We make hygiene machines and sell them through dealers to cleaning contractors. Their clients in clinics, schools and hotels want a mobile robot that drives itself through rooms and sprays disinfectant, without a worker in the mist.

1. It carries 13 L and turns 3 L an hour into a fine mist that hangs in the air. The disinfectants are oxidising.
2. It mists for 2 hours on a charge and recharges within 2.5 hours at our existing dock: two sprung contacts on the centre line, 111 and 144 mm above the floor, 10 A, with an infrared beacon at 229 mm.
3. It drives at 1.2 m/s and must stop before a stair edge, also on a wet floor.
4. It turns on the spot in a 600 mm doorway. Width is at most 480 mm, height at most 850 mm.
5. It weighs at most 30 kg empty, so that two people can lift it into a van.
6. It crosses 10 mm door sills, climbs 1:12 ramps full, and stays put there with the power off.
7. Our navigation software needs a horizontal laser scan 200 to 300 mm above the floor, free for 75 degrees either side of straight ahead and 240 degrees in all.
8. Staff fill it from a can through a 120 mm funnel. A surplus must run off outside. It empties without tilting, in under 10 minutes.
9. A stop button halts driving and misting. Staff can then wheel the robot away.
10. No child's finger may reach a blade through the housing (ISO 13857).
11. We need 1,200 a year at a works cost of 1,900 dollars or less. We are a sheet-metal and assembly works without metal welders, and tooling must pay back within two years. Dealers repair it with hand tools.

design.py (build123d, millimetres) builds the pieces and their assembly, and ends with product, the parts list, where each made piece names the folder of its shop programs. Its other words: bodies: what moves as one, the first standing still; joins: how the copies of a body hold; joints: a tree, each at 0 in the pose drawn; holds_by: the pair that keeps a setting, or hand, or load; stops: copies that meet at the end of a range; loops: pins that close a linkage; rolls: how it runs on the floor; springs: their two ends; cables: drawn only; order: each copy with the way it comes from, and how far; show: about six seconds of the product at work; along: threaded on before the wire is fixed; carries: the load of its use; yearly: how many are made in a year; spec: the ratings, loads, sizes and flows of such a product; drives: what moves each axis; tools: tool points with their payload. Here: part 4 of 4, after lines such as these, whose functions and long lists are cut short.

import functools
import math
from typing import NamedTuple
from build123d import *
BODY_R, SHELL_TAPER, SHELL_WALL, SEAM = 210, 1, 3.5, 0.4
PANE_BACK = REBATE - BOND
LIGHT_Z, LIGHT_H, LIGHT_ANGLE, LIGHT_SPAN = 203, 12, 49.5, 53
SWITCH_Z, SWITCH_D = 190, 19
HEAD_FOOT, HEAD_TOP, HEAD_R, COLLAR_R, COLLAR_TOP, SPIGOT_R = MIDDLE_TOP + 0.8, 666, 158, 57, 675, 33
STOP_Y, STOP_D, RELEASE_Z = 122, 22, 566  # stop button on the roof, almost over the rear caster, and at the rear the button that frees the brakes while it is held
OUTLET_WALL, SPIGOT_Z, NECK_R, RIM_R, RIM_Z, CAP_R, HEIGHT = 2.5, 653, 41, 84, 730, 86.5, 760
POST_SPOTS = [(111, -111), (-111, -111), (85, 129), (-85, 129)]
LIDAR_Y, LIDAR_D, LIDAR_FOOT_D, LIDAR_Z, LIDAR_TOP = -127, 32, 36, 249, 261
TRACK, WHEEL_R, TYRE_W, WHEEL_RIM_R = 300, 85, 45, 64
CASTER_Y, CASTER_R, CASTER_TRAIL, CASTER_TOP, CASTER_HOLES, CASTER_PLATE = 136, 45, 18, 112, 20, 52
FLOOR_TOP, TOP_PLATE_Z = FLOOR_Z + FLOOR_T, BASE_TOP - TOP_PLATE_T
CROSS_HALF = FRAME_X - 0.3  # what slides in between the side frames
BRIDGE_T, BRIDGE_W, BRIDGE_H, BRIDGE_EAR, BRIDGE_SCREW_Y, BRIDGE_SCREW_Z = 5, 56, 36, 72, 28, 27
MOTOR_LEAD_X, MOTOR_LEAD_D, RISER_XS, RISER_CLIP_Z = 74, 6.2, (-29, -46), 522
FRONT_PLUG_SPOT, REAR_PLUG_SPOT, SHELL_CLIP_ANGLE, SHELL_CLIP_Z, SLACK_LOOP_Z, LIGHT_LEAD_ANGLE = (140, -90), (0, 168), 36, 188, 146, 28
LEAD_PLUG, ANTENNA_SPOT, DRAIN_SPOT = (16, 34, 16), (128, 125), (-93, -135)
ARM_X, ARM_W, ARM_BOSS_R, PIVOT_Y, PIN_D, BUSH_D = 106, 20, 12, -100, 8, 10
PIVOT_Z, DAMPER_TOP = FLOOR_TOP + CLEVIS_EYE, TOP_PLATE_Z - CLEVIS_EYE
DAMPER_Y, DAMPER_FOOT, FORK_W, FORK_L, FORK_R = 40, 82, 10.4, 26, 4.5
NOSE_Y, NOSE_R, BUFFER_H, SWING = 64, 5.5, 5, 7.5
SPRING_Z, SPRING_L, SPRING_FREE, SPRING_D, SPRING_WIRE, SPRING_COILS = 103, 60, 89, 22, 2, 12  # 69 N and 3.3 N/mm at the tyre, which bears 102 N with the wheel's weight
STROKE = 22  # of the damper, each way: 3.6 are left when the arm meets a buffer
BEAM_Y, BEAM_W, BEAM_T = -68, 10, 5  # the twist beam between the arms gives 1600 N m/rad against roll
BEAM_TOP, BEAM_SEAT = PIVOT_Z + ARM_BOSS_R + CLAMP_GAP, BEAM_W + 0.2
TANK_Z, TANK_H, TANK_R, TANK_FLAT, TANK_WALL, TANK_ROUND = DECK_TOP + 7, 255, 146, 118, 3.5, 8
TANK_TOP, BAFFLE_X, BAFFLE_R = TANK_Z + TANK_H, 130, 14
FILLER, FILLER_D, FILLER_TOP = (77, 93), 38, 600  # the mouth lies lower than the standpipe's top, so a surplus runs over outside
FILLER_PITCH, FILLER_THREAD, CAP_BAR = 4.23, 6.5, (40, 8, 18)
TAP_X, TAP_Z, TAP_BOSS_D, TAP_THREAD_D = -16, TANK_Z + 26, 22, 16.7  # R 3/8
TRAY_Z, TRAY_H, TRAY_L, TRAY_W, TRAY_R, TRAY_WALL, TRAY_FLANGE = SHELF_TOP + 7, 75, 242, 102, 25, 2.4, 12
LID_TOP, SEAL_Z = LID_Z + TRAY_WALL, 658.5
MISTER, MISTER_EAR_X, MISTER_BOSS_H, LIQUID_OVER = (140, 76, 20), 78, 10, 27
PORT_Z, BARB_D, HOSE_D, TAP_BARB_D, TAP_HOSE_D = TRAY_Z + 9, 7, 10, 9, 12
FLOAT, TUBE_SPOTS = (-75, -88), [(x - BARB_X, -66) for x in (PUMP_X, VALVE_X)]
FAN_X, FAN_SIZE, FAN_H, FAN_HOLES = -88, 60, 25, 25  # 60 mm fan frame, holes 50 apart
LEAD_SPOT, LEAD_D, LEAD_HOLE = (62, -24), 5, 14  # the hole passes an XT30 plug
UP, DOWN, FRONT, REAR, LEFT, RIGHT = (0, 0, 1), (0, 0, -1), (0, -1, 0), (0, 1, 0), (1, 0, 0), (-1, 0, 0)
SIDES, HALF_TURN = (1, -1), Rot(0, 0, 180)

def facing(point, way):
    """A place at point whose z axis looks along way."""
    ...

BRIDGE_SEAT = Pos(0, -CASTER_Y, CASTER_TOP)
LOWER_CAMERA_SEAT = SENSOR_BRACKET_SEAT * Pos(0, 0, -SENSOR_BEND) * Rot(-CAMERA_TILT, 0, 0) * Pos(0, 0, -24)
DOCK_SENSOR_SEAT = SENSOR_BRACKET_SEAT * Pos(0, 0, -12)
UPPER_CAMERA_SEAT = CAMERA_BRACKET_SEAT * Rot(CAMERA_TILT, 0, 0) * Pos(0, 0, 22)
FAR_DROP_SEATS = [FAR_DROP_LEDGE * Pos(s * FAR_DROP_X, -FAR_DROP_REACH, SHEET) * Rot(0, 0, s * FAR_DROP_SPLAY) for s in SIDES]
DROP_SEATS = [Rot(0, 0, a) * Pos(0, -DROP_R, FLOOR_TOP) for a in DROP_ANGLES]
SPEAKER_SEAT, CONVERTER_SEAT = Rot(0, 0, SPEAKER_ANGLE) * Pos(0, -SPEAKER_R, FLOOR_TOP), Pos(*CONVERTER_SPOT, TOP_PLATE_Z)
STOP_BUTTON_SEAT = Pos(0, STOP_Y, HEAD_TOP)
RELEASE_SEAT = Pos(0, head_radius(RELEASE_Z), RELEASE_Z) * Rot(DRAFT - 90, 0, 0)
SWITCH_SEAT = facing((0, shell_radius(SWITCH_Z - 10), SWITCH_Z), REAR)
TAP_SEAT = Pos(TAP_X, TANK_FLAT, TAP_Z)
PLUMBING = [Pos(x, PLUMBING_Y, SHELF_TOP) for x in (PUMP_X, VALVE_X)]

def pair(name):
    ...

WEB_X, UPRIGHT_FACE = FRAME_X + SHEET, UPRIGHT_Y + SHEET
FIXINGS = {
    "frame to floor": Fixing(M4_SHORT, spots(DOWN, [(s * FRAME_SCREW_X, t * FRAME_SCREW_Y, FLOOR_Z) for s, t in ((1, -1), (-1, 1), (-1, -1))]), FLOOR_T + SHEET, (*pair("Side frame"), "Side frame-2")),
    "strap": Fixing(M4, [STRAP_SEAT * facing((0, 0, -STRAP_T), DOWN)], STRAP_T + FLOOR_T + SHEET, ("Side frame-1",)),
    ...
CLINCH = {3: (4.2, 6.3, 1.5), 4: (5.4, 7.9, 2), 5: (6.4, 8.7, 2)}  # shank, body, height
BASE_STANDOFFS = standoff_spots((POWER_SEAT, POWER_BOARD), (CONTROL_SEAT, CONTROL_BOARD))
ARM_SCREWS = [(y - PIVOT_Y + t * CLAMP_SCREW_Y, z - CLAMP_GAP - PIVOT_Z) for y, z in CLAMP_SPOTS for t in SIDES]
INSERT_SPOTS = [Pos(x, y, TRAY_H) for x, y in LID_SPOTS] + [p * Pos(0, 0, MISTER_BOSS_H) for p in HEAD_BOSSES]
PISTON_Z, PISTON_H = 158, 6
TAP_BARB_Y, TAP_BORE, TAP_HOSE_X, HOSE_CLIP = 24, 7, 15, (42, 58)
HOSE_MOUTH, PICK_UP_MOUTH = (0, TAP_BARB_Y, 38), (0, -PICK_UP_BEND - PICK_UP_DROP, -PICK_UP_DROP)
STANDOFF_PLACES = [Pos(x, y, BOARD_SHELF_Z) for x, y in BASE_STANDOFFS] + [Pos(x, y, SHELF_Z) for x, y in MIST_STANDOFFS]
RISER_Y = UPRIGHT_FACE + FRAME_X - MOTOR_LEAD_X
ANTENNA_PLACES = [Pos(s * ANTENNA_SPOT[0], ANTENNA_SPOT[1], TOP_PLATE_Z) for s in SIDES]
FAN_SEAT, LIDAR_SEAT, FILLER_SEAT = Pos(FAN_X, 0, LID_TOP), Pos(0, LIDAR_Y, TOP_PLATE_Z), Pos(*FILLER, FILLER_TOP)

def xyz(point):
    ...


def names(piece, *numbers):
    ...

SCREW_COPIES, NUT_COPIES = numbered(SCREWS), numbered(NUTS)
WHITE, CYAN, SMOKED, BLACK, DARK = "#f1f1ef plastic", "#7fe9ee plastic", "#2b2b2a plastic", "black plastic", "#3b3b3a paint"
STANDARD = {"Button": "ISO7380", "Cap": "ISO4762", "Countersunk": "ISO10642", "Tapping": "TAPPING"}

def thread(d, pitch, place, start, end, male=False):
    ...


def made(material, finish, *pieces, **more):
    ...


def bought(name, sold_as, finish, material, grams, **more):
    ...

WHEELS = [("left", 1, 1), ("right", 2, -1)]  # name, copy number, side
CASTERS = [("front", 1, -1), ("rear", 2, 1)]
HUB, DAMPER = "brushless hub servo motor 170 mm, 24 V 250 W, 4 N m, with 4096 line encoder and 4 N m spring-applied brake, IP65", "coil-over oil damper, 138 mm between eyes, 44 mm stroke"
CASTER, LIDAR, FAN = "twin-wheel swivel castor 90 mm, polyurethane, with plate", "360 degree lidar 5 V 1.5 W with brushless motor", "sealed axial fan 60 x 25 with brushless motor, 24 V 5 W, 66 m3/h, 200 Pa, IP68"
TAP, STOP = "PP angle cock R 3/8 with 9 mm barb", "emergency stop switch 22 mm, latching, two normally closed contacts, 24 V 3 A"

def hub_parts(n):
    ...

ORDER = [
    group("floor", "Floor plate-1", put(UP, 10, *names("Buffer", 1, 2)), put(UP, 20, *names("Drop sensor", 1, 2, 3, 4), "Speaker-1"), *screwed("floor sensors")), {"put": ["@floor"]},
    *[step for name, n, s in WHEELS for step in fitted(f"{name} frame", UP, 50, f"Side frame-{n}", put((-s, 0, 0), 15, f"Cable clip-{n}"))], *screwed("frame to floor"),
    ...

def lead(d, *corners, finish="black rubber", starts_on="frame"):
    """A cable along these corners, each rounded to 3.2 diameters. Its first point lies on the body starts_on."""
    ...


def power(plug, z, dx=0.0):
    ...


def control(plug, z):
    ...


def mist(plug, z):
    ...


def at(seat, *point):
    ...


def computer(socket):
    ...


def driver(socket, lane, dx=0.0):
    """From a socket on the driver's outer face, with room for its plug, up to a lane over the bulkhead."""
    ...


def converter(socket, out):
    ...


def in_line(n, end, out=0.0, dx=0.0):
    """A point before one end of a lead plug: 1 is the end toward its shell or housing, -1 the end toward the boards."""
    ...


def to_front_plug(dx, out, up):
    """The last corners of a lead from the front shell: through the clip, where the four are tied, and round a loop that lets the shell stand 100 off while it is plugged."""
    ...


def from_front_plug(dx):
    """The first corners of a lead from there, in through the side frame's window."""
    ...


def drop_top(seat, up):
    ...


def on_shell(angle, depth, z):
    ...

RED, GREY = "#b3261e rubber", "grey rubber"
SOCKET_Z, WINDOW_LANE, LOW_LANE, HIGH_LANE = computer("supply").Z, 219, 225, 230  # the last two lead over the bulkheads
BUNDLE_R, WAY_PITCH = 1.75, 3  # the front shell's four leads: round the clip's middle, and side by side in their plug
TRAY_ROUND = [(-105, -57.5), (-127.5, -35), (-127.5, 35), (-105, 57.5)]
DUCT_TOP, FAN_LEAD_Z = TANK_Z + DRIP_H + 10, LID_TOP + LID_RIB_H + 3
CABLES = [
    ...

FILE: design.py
    *[cable for (name, _, s), across in zip(WHEELS, ([], [(-58, -185, 156), (58, -185, 156)])) for dx in [1.5 * s * WAY_PITCH] for cable in (
        lead(2.4, *[on_shell(s * LIGHT_LEAD_ANGLE, depth, LIGHT_Z) for depth in (PANE_BACK + 1.4, 13)], *across, *to_front_plug(dx, s, 0), finish=RED),
        lead(2.4, *from_front_plug(dx), *control(f"{name} light", WINDOW_LANE), finish=RED))],  # lights; the right one's lead passes under the window
    lead(4, at(SWITCH_SEAT, 0, 0, -28), (0, 164, SWITCH_Z), (-48, 166, 160), in_line(2, 1, 31), in_line(2, 1)),  # power switch, with slack to let the shell stand 100 off
    lead(4, in_line(2, -1), in_line(2, -1, 31), (48, 100, LOW_LANE), *power("switch", LOW_LANE)),
    lead(4, at(STOP_BUTTON_SEAT, 10, 0, -24), (24, STOP_Y, HEAD_TOP - 24), (24, 134, 550), (-12, 138, 548), (-12, 138, 520), in_line(3, 1, 24, -3), in_line(3, 1, 0, -3)),  # stop button, with slack to raise the housing to its plug
    lead(2.8, at(RELEASE_SEAT, -8, 0, -22), (-20, 135, RELEASE_Z), (-20, 142, 545), (-20, 142, 510), in_line(3, 1, 14, 3), in_line(3, 1, 0, 3), finish=RED),  # release button, likewise
    lead(4, in_line(3, -1), in_line(3, -1, 22), (66, 128, 405), (66, 128, 350), (*POST_SPOTS[2], DUCT_TOP), (*POST_SPOTS[2], 212), (62, 152, 195), (62, 152, 160), (62, 124, 160), (62, 124, LOW_LANE), (62, 85, LOW_LANE), *power("stop", 208)),  # six cores, with a drip loop
    lead(4, *driver("enable", HIGH_LANE), (40, 90, HIGH_LANE), *power("enable", HIGH_LANE), finish=RED),  # enable and brakes, five cores
    lead(4, computer("supply"), *power("computer", SOCKET_Z)),
    lead(3.2, computer("control"), *control("computer", SOCKET_Z)),
    lead(3.4, *power("link", 200)[::-1], *control("link", 200), finish=GREY),
    lead(3.2, *driver("can", LOW_LANE), *control("can", LOW_LANE), finish=GREY),
    lead(5.2, *power("mist", converter("in", 0).Z)[::-1], (-64, -4, converter("in", 0).Z), converter("in", 18), converter("in", 0)),  # mist unit, 2 x 1.5 mm2
    lead(5.2, converter("out", 0), converter("out", 90), (-120, 105, 200), (-87, 131, 200), (-87, 131, DUCT_TOP), (-64, 133, 350), (-64, 128, 445), (RISER_XS[0], RISER_Y, 500), (RISER_XS[0], RISER_Y, 594), *mist("supply", 594)),
    lead(4, *control("mist", LOW_LANE)[::-1], (-62, 124, LOW_LANE), (-62, 124, 160), (-62, 152, 160), (-62, 152, 195), (-82.5, 126.5, 212), (-82.5, 126.5, DUCT_TOP), (-74, 125.5, 350), (-74, 125.5, 470),
         (RISER_XS[1], RISER_Y, 505), (RISER_XS[1], RISER_Y, 584), *mist("signal", 584), finish=GREY),  # with a drip loop
    lead(3, at(LIDAR_SEAT, 34, 0, -10), (47, LIDAR_Y, TOP_PLATE_Z - 10), computer("lidar") + Vector(0, -18, 0), computer("lidar")),
    lead(3.6, at(LOWER_CAMERA_SEAT, 47, -10, 0), at(LOWER_CAMERA_SEAT, 62, -10, 0), (62, -148, 178), computer("lower camera") + Vector(0, -19, 0), computer("lower camera")),
    lead(3.6, at(UPPER_CAMERA_SEAT, 47, -10, 0), at(UPPER_CAMERA_SEAT, 70, -10, 0), (109, -109, 320), (109, -109, 200), (85, -140, 194), computer("upper camera") + Vector(0, -31, 0), computer("upper camera")),
    lead(2.8, at(DOCK_SENSOR_SEAT, -17, -12, -2), at(DOCK_SENSOR_SEAT, -47, -12, -2), (-47, -100, LOW_LANE), *control("dock", LOW_LANE), finish=GREY),
    *[lead(2.8, foot, (foot.X, foot.Y, LOW_LANE), (x, foot.Y, LOW_LANE), (x, math.copysign(70, foot.Y), LOW_LANE), *control(f"{name} drop", 202), finish=GREY)
      for name, seat in zip(("left", "right", "left rear", "right rear"), DROP_SEATS) for foot in [drop_top(seat, 0)] for x in [math.copysign(72, foot.X)]],
    *[lead(2.8, drop_top(seat, 0), drop_top(seat, rise), *over_camera, (x, y, 400), (x, y, HIGH_LANE), (59 + 3 * s, y, HIGH_LANE), *control(f"{name} far drop", HIGH_LANE), finish=GREY)
      for (name, _, s), seat, rise, over_camera, (x, y) in zip(WHEELS, FAR_DROP_SEATS, (10, 14), ([(95, -122, 420)], [(20, -149, 430), (95, -126, 424)]), ((113.5, -112), (110.5, -115)))],
    *[lead(1.8, at(place, 0, -9, -4), (s * ANTENNA_SPOT[0], 4, TOP_PLATE_Z - 4), (s * 110, 2, SOCKET_Z), (computer(f"{name} antenna").X, 2, SOCKET_Z), computer(f"{name} antenna")) for (name, _, s), place in zip(WHEELS, ANTENNA_PLACES)],
    lead(2.4, at(SPEAKER_SEAT, 0, 0, 18), at(SPEAKER_SEAT, 0, 0, 110), (-96, 62, 204), (-40, 62, 204), computer("speaker") + Vector(-6, 60, 0), computer("speaker") + Vector(0, 25, 0), computer("speaker")),
    lead(LEAD_D, (*LEAD_SPOT, TRAY_Z + TRAY_WALL + MISTER[2] + 6), (*LEAD_SPOT, 654), (LEAD_SPOT[0], 8, 654), (-6, 70, 654), *mist("head", 654)),  # mist head
    lead(2.4, (FAN_X + 14, FAN_SIZE / 2, FAN_LEAD_Z), (FAN_X + 14, 48, FAN_LEAD_Z), *mist("fan", FAN_LEAD_Z), finish=RED),
    lead(2.8, at(PLUMBING[0], -12.5, 0, 53), at(PLUMBING[0], -35, 0, 53), *[(*p, 600) for p in TRAY_ROUND], *mist("pump", 600), finish=RED),
    lead(2.8, (*FLOAT, TANK_TOP + 14), (*FLOAT, 590), *[(*p, 590) for p in TRAY_ROUND], *mist("float", 590), finish=GREY),
    lead(2.8, at(PLUMBING[1], -12, 0, 48), at(PLUMBING[1], -35, 0, 48), (10, -75, 595), *[(*p, 595) for p in TRAY_ROUND], *mist("valve", 595), finish=RED),
]

product = {
    "name": "Misting disinfection robot, 13 L",
    "yearly": 1200,
    "pieces": {
        **made("ABS", WHITE, "Front shell", "Rear shell", "Deck skirt", "Middle housing", "Hatch", "Top housing"),
        **made("PC", SMOKED, "Lower window", "Small window", "Upper window"),
        **made("PC", CYAN, "Light strip"),
        **made("PP", WHITE, "Outlet horn", "Mist tray", "Mist lid", "Drip tray"),
        **made("PP", CYAN, "Outlet cap"),
        **made("HDPE", "#e4e6dc plastic", "Tank"),
        **made("foam", "#d9d6cf foam", "Gasket"),
        **made("foam", "dark grey foam", "Foam pad", "Roof pad", "Fan gasket"),
        **made("brass C260", "nickel", "Charging strip"),
        **made("mild steel S235", DARK, "Floor plate", "Side frame", "Battery tray", "Clevis", "Stop bracket"),
        **made("structural steel S355", DARK, "Caster bridge", threads=[thread(6, 1, BRIDGE_SEAT.inverse() * place, CROSS_HALF - WEB_X, CROSS_HALF - WEB_X - BRIDGE_T) for place in FIXINGS["bridge"].places[:4]]),
        **made("aluminium 5052-H32", DARK, "Top plate", "Deck plate"),
        **made("aluminium 5052-H32", "aluminium", "Bulkhead", "Board shelf", "Shell tab", "Sensor bracket", "Camera bracket", "Housing bracket", "Front upright", "Rear upright", "Mist shelf"),
        **made("aluminium 6063-T6", "#3b3b3a aluminium", "Post"),
        **made("aluminium 6061-T6", "aluminium", "Shaft clamp"),
        **made("aluminium 6061-T6", "aluminium", "Swing arm", threads=[thread(6, 1, Pos(0, y, z), 0, -18) for y, z in ARM_SCREWS]),
        **made("aluminium 6061-T6", "aluminium", "Pillar"),
        **made("stainless steel 303", "stainless steel", "Pivot pin", "Damper pin"),
        **made("spring steel", "blackened steel", "Spring", "Twist beam"),
        **made("FR4", "green plastic", "Power board", "Control board", "Mist board"),
        **bought("Hub stator", HUB, "copper", "steel", 1520), **bought("Hub rotor", HUB, DARK, "aluminium", 1110), **bought("Tyre", HUB, "#3a3a39 rubber", "rubber", 510), **bought("Hub bearing", HUB, "steel", "steel", 30),
        **bought("Damper body", DAMPER, DARK, "aluminium", 45), **bought("Damper rod", DAMPER, "chrome", "steel", 28),
        **bought("Spring retainer", "slotted spring retainer 25 mm", "aluminium", "aluminium", 5),
        **bought("Bush", "flanged polymer plain bearing 8 x 10 x 9", "grey plastic", "acetal (POM)", 0.6),
        **bought("Caster plate", CASTER, "zinc steel", "steel", 130), **bought("Caster body", CASTER, "#3b3b3a plastic", "PA6", 90), **bought("Caster wheel", CASTER, "#3b3b3a plastic", "polyurethane", 70),
        **bought("Antistatic strap", "antistatic drag strap 80 long, with eyelet", "#4a4a48 rubber", "conductive rubber", 3),
        **bought("Battery", "lithium-ion battery pack 24 V 21 Ah with protection board that resets on charging, thermistor and 40 A fuse", "#27519b plastic", "PVC", 3600),
        **bought("Computer", "navigation computer 12 V 15 W with Wi-Fi and 4G, fanless", DARK, "aluminium", 380),
        **bought("Servo driver", "two-channel servo driver 24 V, 15 A a channel, 30 A peak, CAN, with enable input and two low-side brake outputs", "aluminium", "aluminium", 420),
        **bought("Converter", "potted DC-DC converter, 18 to 36 V in, 24 V 8 A out", "aluminium", "aluminium", 220),
        **bought("Lidar base", LIDAR, "#3b3b3a plastic", "PC", 45), **bought("Lidar head", LIDAR, "#3b3b3a plastic", "PC", 12),
        **bought("Depth camera", "USB depth camera 5 V 2 W", "aluminium", "aluminium", 72),
        **bought("Dock sensor", "infrared docking sensor 5 V 0.2 W", BLACK, "ABS", 12),
        **bought("Drop sensor", "time-of-flight drop sensor 5 V 0.1 W, range 1 m, angled", BLACK, "ABS", 8),
        **bought("Far drop sensor", "time-of-flight drop sensor 5 V 0.3 W, 2 degree beam, range 4 m, angled", BLACK, "ABS", 9),

        **bought("Speaker", "oval speaker 40 x 20, 4 ohm 3 W", BLACK, "ABS", 16),
        **bought("Antenna", "stub antenna with self-adhesive base", BLACK, "ABS", 6),
        **bought("Lead plug", "keyed in-line plug and socket, six poles, 15 A, on a self-adhesive holder", BLACK, "PA6", 9),
        **bought("LED tape", "cyan LED tape 5 mm, 5 V 1 W", "#bffcff plastic", "PET", 2),
        **bought("Ring terminal", "ring terminal M2.5 for 1.5 mm2", "tin", "copper", 0.6), **bought("Contact spacer", "flanged brass spacer for M2.5, 5 x 1.7, tinned", "tin", "brass", 0.6),
        **bought("Power switch", "latching push switch 19 mm, 24 V 5 A", "stainless steel", "stainless steel", 20, threads=[thread(SWITCH_D, 1, Location(), 0, -14, male=True)]),
        **bought("Release switch", "momentary push switch 19 mm, 24 V 3 A, IP67", "stainless steel", "stainless steel", 18, threads=[thread(SWITCH_D, 1, Location(), 0, -14, male=True)]),
        **bought("Switch nut", "panel nut M19x1", "nickel", "brass", 4, threads=[thread(SWITCH_D, 1, Location(), 0, -4)]),
        **bought("Stop switch", STOP, "#f0c419 plastic", "PA6", 24, threads=[thread(STOP_D, 1, Location(), 0, -14, male=True)]), **bought("Stop button", STOP, "#c8221c plastic", "PA6", 10),
        **bought("Stop nut", "panel nut M22x1", BLACK, "PA6", 2, threads=[thread(STOP_D, 1, Location(), 0, -4)]),
        **bought("Mist head", "ultrasonic mist head, six 1.7 MHz discs, 24 V 150 W, 3 L/h, with driver and dry-run cut-out", "stainless steel", "stainless steel 316", 620),
        **bought("Fan frame", FAN, BLACK, "PBT", 56), **bought("Fan rotor", FAN, BLACK, "PBT", 26),
        **bought("Pump", "diaphragm pump 24 V 4 W, 0.5 L/min, PP and FKM", BLACK, "PP", 110),
        **bought("Drain valve", "solenoid valve 24 V 3 W, normally open, PP and FKM", "grey plastic", "PP", 85),
        **bought("Float switch", "two-level PP float switch on a stem, resistor coded, 24 V 0.5 A", WHITE, "PP", 22),
        **bought("Tap boss", "HDPE weld-on tank outlet Rp 3/8, with 9 mm barb inside", WHITE, "HDPE", 4, threads=[thread(TAP_THREAD_D, 1.34, facing((0, 0, 0), REAR), 5, -6)]),
        **bought("Tap body", TAP, "grey plastic", "PP", 11, threads=[thread(TAP_THREAD_D, 1.34, facing((0, 0, 0), REAR), -4, 8, male=True)]), **bought("Tap plug", TAP, "#2a62c4 plastic", "PP", 5),
        **bought("Dip tube", "PP tube 7 x 5", WHITE, "PP", 5), **bought("Return tube", "PP tube 7 x 5, 33 long", WHITE, "PP", 0.6),
        **bought("Hose", "silicone hose 7 x 10", "clear", "silicone", 1.7, tube=HOSE_D), **bought("Drain hose", "silicone hose 7 x 10, 195 long", "clear", "silicone", 9, tube=HOSE_D),
        **bought("Elbow hose", "silicone elbow 7 x 10", "clear", "silicone", 1.8, tube=HOSE_D), **bought("Pick-up hose", "silicone elbow 9 x 12, 45 degrees", "clear", "silicone", 3, tube=TAP_HOSE_D),
        **bought("Emptying hose", "silicone hose 9 x 12, formed", "clear", "silicone", 13, tube=TAP_HOSE_D),
        **bought("Hose clamp", "stainless ear clamp 10 mm", "stainless steel", "stainless steel 304", 1), **bought("Large hose clamp", "stainless ear clamp 12 mm", "stainless steel", "stainless steel 304", 1.2),
        **bought("Hose clip", "self-adhesive hose clip 12 mm", WHITE, "PA6", 1, flexible=True),
        **bought("Tube grommet", "FKM grommet 7 x 11", "black rubber", "rubber FKM", 1), **bought("Large grommet", "FKM grommet 16 x 20", "black rubber", "rubber FKM", 2), **bought("Lead grommet", "split FKM grommet 5 x 14", "black rubber", "rubber FKM", 2),
        **bought("Filler grommet", "FKM lip grommet 38 x 45", "black rubber", "rubber FKM", 5), **bought("Standpipe seal", "FKM lip grommet 16 x 23", "black rubber", "rubber FKM", 2.5),
        **bought("Drain grommet", "FKM lip grommet 7 x 14", "black rubber", "rubber FKM", 1.2), **bought("Skirt seal", "closed-cell EPDM sponge cord 5 mm, joined to a ring", "light grey foam", "foam", 8),
        **bought("Cable grommet", "cable grommet 13 x 17", "black rubber", "rubber", 1.5), **bought("Cable clip", "self-adhesive cable clip 6 mm", WHITE, "PA6", 1, flexible=True),
        **bought("Edge clip", "edge clip for 2 mm sheet and two 4 mm leads", BLACK, "PA6", 1.2),
        **bought("Filler neck", "HDPE spin-weld neck with 38 mm thread, 65 long", WHITE, "HDPE", 22, threads=[thread(FILLER_D, FILLER_PITCH, Location(), 0, -FILLER_THREAD - 1.5 * FILLER_PITCH, male=True)]),
        **bought("Strainer", "PP filler strainer 32 mm", WHITE, "PP", 5),
        **bought("Filler cap", "vented tank cap 38 mm with grip bar", WHITE, "PP", 14, threads=[thread(FILLER_D, FILLER_PITCH, Location(), 0, -FILLER_THREAD)]),
        "Outlet seal": {"bought": "ORING 65x3", "material": "rubber FKM"},
        "Buffer": {"bought": "FOOT 12x5"}, "E-clip": {"bought": "DIN6799 6"}, "Nut M2.5": {"bought": "ISO4032 M2.5"}, "Standoff": {"bought": "STANDOFF M3x8"},
        "Spring washer": {"bought": "DIN137 M2.5"}, "Insert M3": {"bought": "INSERT M3x6", "material": "stainless steel 316", "finish": "stainless steel"},
        **{f"Clinch nut M{d}": {"bought": f"CLINCH M{d}"} for d in CLINCH},
        **{f.screw: {"bought": f"{STANDARD[f.screw.split()[0]]} {f.screw.split()[-1]}", "finish": "stainless steel"} for f in FIXINGS.values()},
    },
    "bodies": {
        "frame": ["Floor plate-1"],
        **{f"{name} arm": [f"Swing arm-{n}", *names("Shaft clamp", n, n + 2), f"Hub stator-{n}", f"Damper pin-{n}", f"E-clip-{n + 4}", *names("Bush", 2 * n - 1, 2 * n),
                           *names("Cap screw M6x20", 2 * n - 1, 2 * n, 2 * n + 3, 2 * n + 4), *["Twist beam-1"] * (n == 1)] for name, n, _ in WHEELS},
        **{f"{name} wheel": hub_parts(n) for name, n, _ in WHEELS},
        **{f"{name} damper": [f"Damper body-{n}", f"Spring-{n}"] for name, n, _ in WHEELS},
        **{f"{name} damper rod": [f"Damper rod-{n}", f"Spring retainer-{n}"] for name, n, _ in WHEELS},
        **{f"{name} caster": [f"Caster body-{n}"] for name, n, _ in CASTERS},
        **{f"{name} caster wheels": names("Caster wheel", 2 * n - 1, 2 * n) for name, n, _ in CASTERS},
        "lidar head": ["Lidar head-1"], "fan": ["Fan rotor-1"], "tap": ["Tap plug-1"], "stop button": ["Stop button-1"],
    },
    "joins": [
        *[[copy, host, "press"] for copy, host, _ in NUT_COPIES],
        *[[f"Standoff-{n}", "Board shelf-1" if n <= len(BASE_STANDOFFS) else "Mist shelf-1", "press"] for n in range(1, len(STANDOFF_PLACES) + 1)],
        *[[f"Bush-{n}", f"Swing arm-{(n + 1) // 2}", "press"] for n in (1, 2, 3, 4)],
        *[[f"Buffer-{n}", host, "glue"] for n, host in enumerate(["Floor plate-1", "Floor plate-1", *pair("Stop bracket")], 1)],
        *[[f"Foam pad-{n}", host, "glue"] for n, host in enumerate(["Board shelf-1", "Front upright-1", "Rear upright-1", "Front upright-1", "Rear upright-1"], 1)],
        *[[pad, "Mist shelf-1", "glue"] for pad in pair("Roof pad")], ["Fan gasket-1", "Top housing-1", "glue"],
        *[[pane, "Front shell-1", "glue"] for pane in ("Lower window-1", "Small window-1", *pair("Light strip"))],
        *[[tape, lens, "glue"] for tape, lens in zip(pair("LED tape"), pair("Light strip"))],
        *[[copy, "Top plate-1", "glue"] for copy in (*pair("Antenna"), *pair("Lead plug"))], ["Lead plug-3", "Rear upright-1", "glue"], ["Edge clip-1", "Board shelf-1", "clamp"],
        *[[f"Insert M3-{n}", "Mist tray-1", "press"] for n in range(1, len(INSERT_SPOTS) + 1)],  # heat-set
        ["Upper window-1", "Middle housing-1", "glue"], ["Hose clip-1", "Rear upright-1", "glue"],
        ["Outlet cap-1", "Outlet horn-1", "weld"],  # ultrasonic
        ["Filler neck-1", "Tank-1", "weld"],  # spin-welded
        ["Tap boss-1", "Tank-1", "weld"],  # on a hot plate
        ["Outlet horn-1", "Outlet seal-1", "press"], ["Outlet seal-1", "Mist lid-1", "press"],  # the O-ring's friction holds the outlet, which pulls out for cleaning
        # Grommets are pushed in until their barb springs out behind the wall
        *[[copy, "Tank-1", "press"] for copy in (*pair("Tube grommet"), "Large grommet-1", "Standpipe seal-1")], ["Float switch-1", "Large grommet-1", "press"],
        *[[f"Cable grommet-{n}", "Top plate-1" if n <= 3 else "Deck plate-1", "press"] for n in range(1, 7)],
        *[[f"Cable clip-{n}", host, "glue"] for n, host in enumerate([*pair("Side frame"), *["Rear upright-1"] * len(RISER_XS), "Front shell-1"], 1)],
        ["Drain grommet-1", "Top plate-1", "press"], ["Drain grommet-2", "Deck plate-1", "press"], ["Skirt seal-1", "Deck skirt-1", "press"],
        ["Lead grommet-1", "Mist lid-1", "press"], ["Filler grommet-1", "Top housing-1", "press"],
        ["Dip tube-1", "Tube grommet-1", "press"], ["Return tube-1", "Tube grommet-2", "press"],
        *[[f"{piece}-{n}", barb, "press"] for n, unit, pipe in ((1, "Pump-1", "Dip tube-1"), (2, "Drain valve-1", "Return tube-1")) for piece, barb in (("Hose", "Mist tray-1"), ("Hose", unit), ("Elbow hose", pipe), ("Elbow hose", unit))],
        ["Emptying hose-1", "Tap body-1", "press"], ["Pick-up hose-1", "Tap boss-1", "press"], ["Drain hose-1", "Drip tray-1", "press"],
        *[[f"Hose clamp-{n}", held, "crimp"] for n, held in enumerate([*names("Hose", 1, 1, 2, 2), *names("Elbow hose", 1, 1, 2, 2), "Drain hose-1"], 1)],
        ["Large hose clamp-1", "Emptying hose-1", "crimp"], ["Large hose clamp-2", "Pick-up hose-1", "crimp"],
    ],
    "joints": [
        *[joint for name, n, s in WHEELS for joint in (
            {"name": f"{name} swing", "type": "hinge", "on": "frame", "moves": f"{name} arm", "at": [s * ARM_X, PIVOT_Y, PIVOT_Z], "axis": LEFT, "range": [-SWING, SWING], "holds_by": "load"},  # it floats between the floor's push and its spring
            {"name": f"{name} wheel", "type": "hinge", "on": f"{name} arm", "moves": f"{name} wheel", "at": [s * TRACK / 2, 0, WHEEL_R], "axis": LEFT},
            {"name": f"{name} damper tilt", "type": "hinge", "on": "frame", "moves": f"{name} damper", "at": [s * ARM_X, DAMPER_Y, DAMPER_TOP], "axis": LEFT},
            {"name": f"{name} damper stroke", "type": "slide", "on": f"{name} damper", "moves": f"{name} damper rod", "at": [s * ARM_X, DAMPER_Y, PISTON_Z], "axis": UP, "range": [-STROKE, STROKE]})],
        *[joint for name, n, s in CASTERS for joint in (
            {"name": f"{name} swivel", "type": "hinge", "on": "frame", "moves": f"{name} caster", "at": [0, s * CASTER_Y, CASTER_TOP - 16], "axis": UP},
            {"name": f"{name} caster roll", "type": "hinge", "on": f"{name} caster", "moves": f"{name} caster wheels", "at": [0, s * CASTER_Y + CASTER_TRAIL, CASTER_R], "axis": LEFT})],
        {"name": "lidar scan", "type": "hinge", "on": "frame", "moves": "lidar head", "at": [0, LIDAR_Y, LIDAR_Z + 4], "axis": UP},
        {"name": "fan", "type": "hinge", "on": "frame", "moves": "fan", "at": [FAN_X, 0, LID_TOP + 7], "axis": UP},
        {"name": "tap", "type": "hinge", "on": "frame", "moves": "tap", "at": [TAP_X, TANK_FLAT + TAP_BARB_Y, TAP_Z], "axis": REAR, "range": [0, 90], "holds_by": ["Tap plug-1", "Tap body-1"]},
        {"name": "stop", "type": "slide", "on": "frame", "moves": "stop button", "at": xyz(STOP_BUTTON_SEAT.position), "axis": xyz(-STOP_BUTTON_SEAT.z_axis.direction), "range": [0, 4], "holds_by": ["Stop button-1", "Stop switch-1"]},
    ],
    "stops": [{"joint": f"{name} swing", "at": way * SWING, "between": [f"Swing arm-{n}", f"Buffer-{n + 1 + way}"]} for name, n, _ in WHEELS for way in SIDES],
    "loops": [{"between": [f"{name} damper rod", f"{name} arm"], "at": [s * ARM_X, DAMPER_Y, DAMPER_FOOT], "axis": LEFT} for name, _, s in WHEELS],
    "springs": [
        *[{"copy": f"Spring-{n}", "from": [f"{name} damper rod", [s * ARM_X, DAMPER_Y, SPRING_Z]], "to": [f"{name} damper", [s * ARM_X, DAMPER_Y, SPRING_Z + SPRING_L]]} for name, n, s in WHEELS],
        {"copy": "Twist beam-1", "from": ["left arm", [ARM_X, BEAM_Y, BEAM_TOP - BEAM_T / 2]], "to": ["right arm", [-ARM_X, BEAM_Y, BEAM_TOP - BEAM_T / 2]]},
    ],
    "rolls": {"along": FRONT, "wheels": [*[[f"{name} wheel", f"Tyre-{n}"] for name, n, _ in WHEELS], *[[f"{name} caster roll", f"Caster wheel-{2 * n}"] for name, n, _ in CASTERS]]},
    "drives": [
        *[{"joint": f"{name} wheel", "by": [f"Hub stator-{n}", f"Hub rotor-{n}"], "rated": 4, "peak": 12, "speed": 810, "brake": True} for name, n, _ in WHEELS],  # 1.2 m/s
        {"joint": "lidar scan", "by": ["Lidar base-1", "Lidar head-1"], "rated": 0.002, "peak": 0.004, "speed": 3600},
        {"joint": "fan", "by": ["Fan frame-1", "Fan rotor-1"], "rated": 0.003, "peak": 0.006, "speed": 66000},
    ],
    "tools": [{"on": "Tank-1", "at": [0, 0, TANK_Z + 120], "payload_kg": 13}],  # the liquid
    "carries": [{"on": ["Tank-1"], "newtons": 130}],
    "cables": CABLES,
    "order": ORDER,
    "show": [
        {"light": True, "seconds": 0.4},
        {"move": {"roll": 500, "lidar scan": 1440, "fan": 2160}, "seconds": 2},
        {"move": {"left swing": 6, "right swing": 6, "roll": 560, "lidar scan": 1800, "fan": 2700}, "seconds": 0.5},
        {"move": {"left swing": 0, "right swing": 0, "roll": 620, "lidar scan": 2160, "fan": 3240}, "seconds": 0.5},
        {"move": {"front swivel": 180, "rear swivel": 180, "lidar scan": 2880, "fan": 4320}, "seconds": 0.8},
        {"move": {"roll": 0, "lidar scan": 4320, "fan": 6480}, "seconds": 2},
    ],
    "spec": {
        "size": [2 * BODY_R, 2 * BODY_R, HEIGHT], "grams": 25200, "volts": 24, "watts": 230, "run_hours": 2,  # empty mass; mean power while misting
        "flows": [{"of": "water", "bar": 0.017, "in": xyz(at(TAP_SEAT * Pos(0, 6, 6), *PICK_UP_MOUTH)), "out": xyz(at(TAP_SEAT * Pos(0, 0, 3), *HOSE_MOUTH)), "open": {"tap": 90}, "shut": {"tap": 0}, "bore": 6}],  # 13 L over the stowed hose's end
    },
}
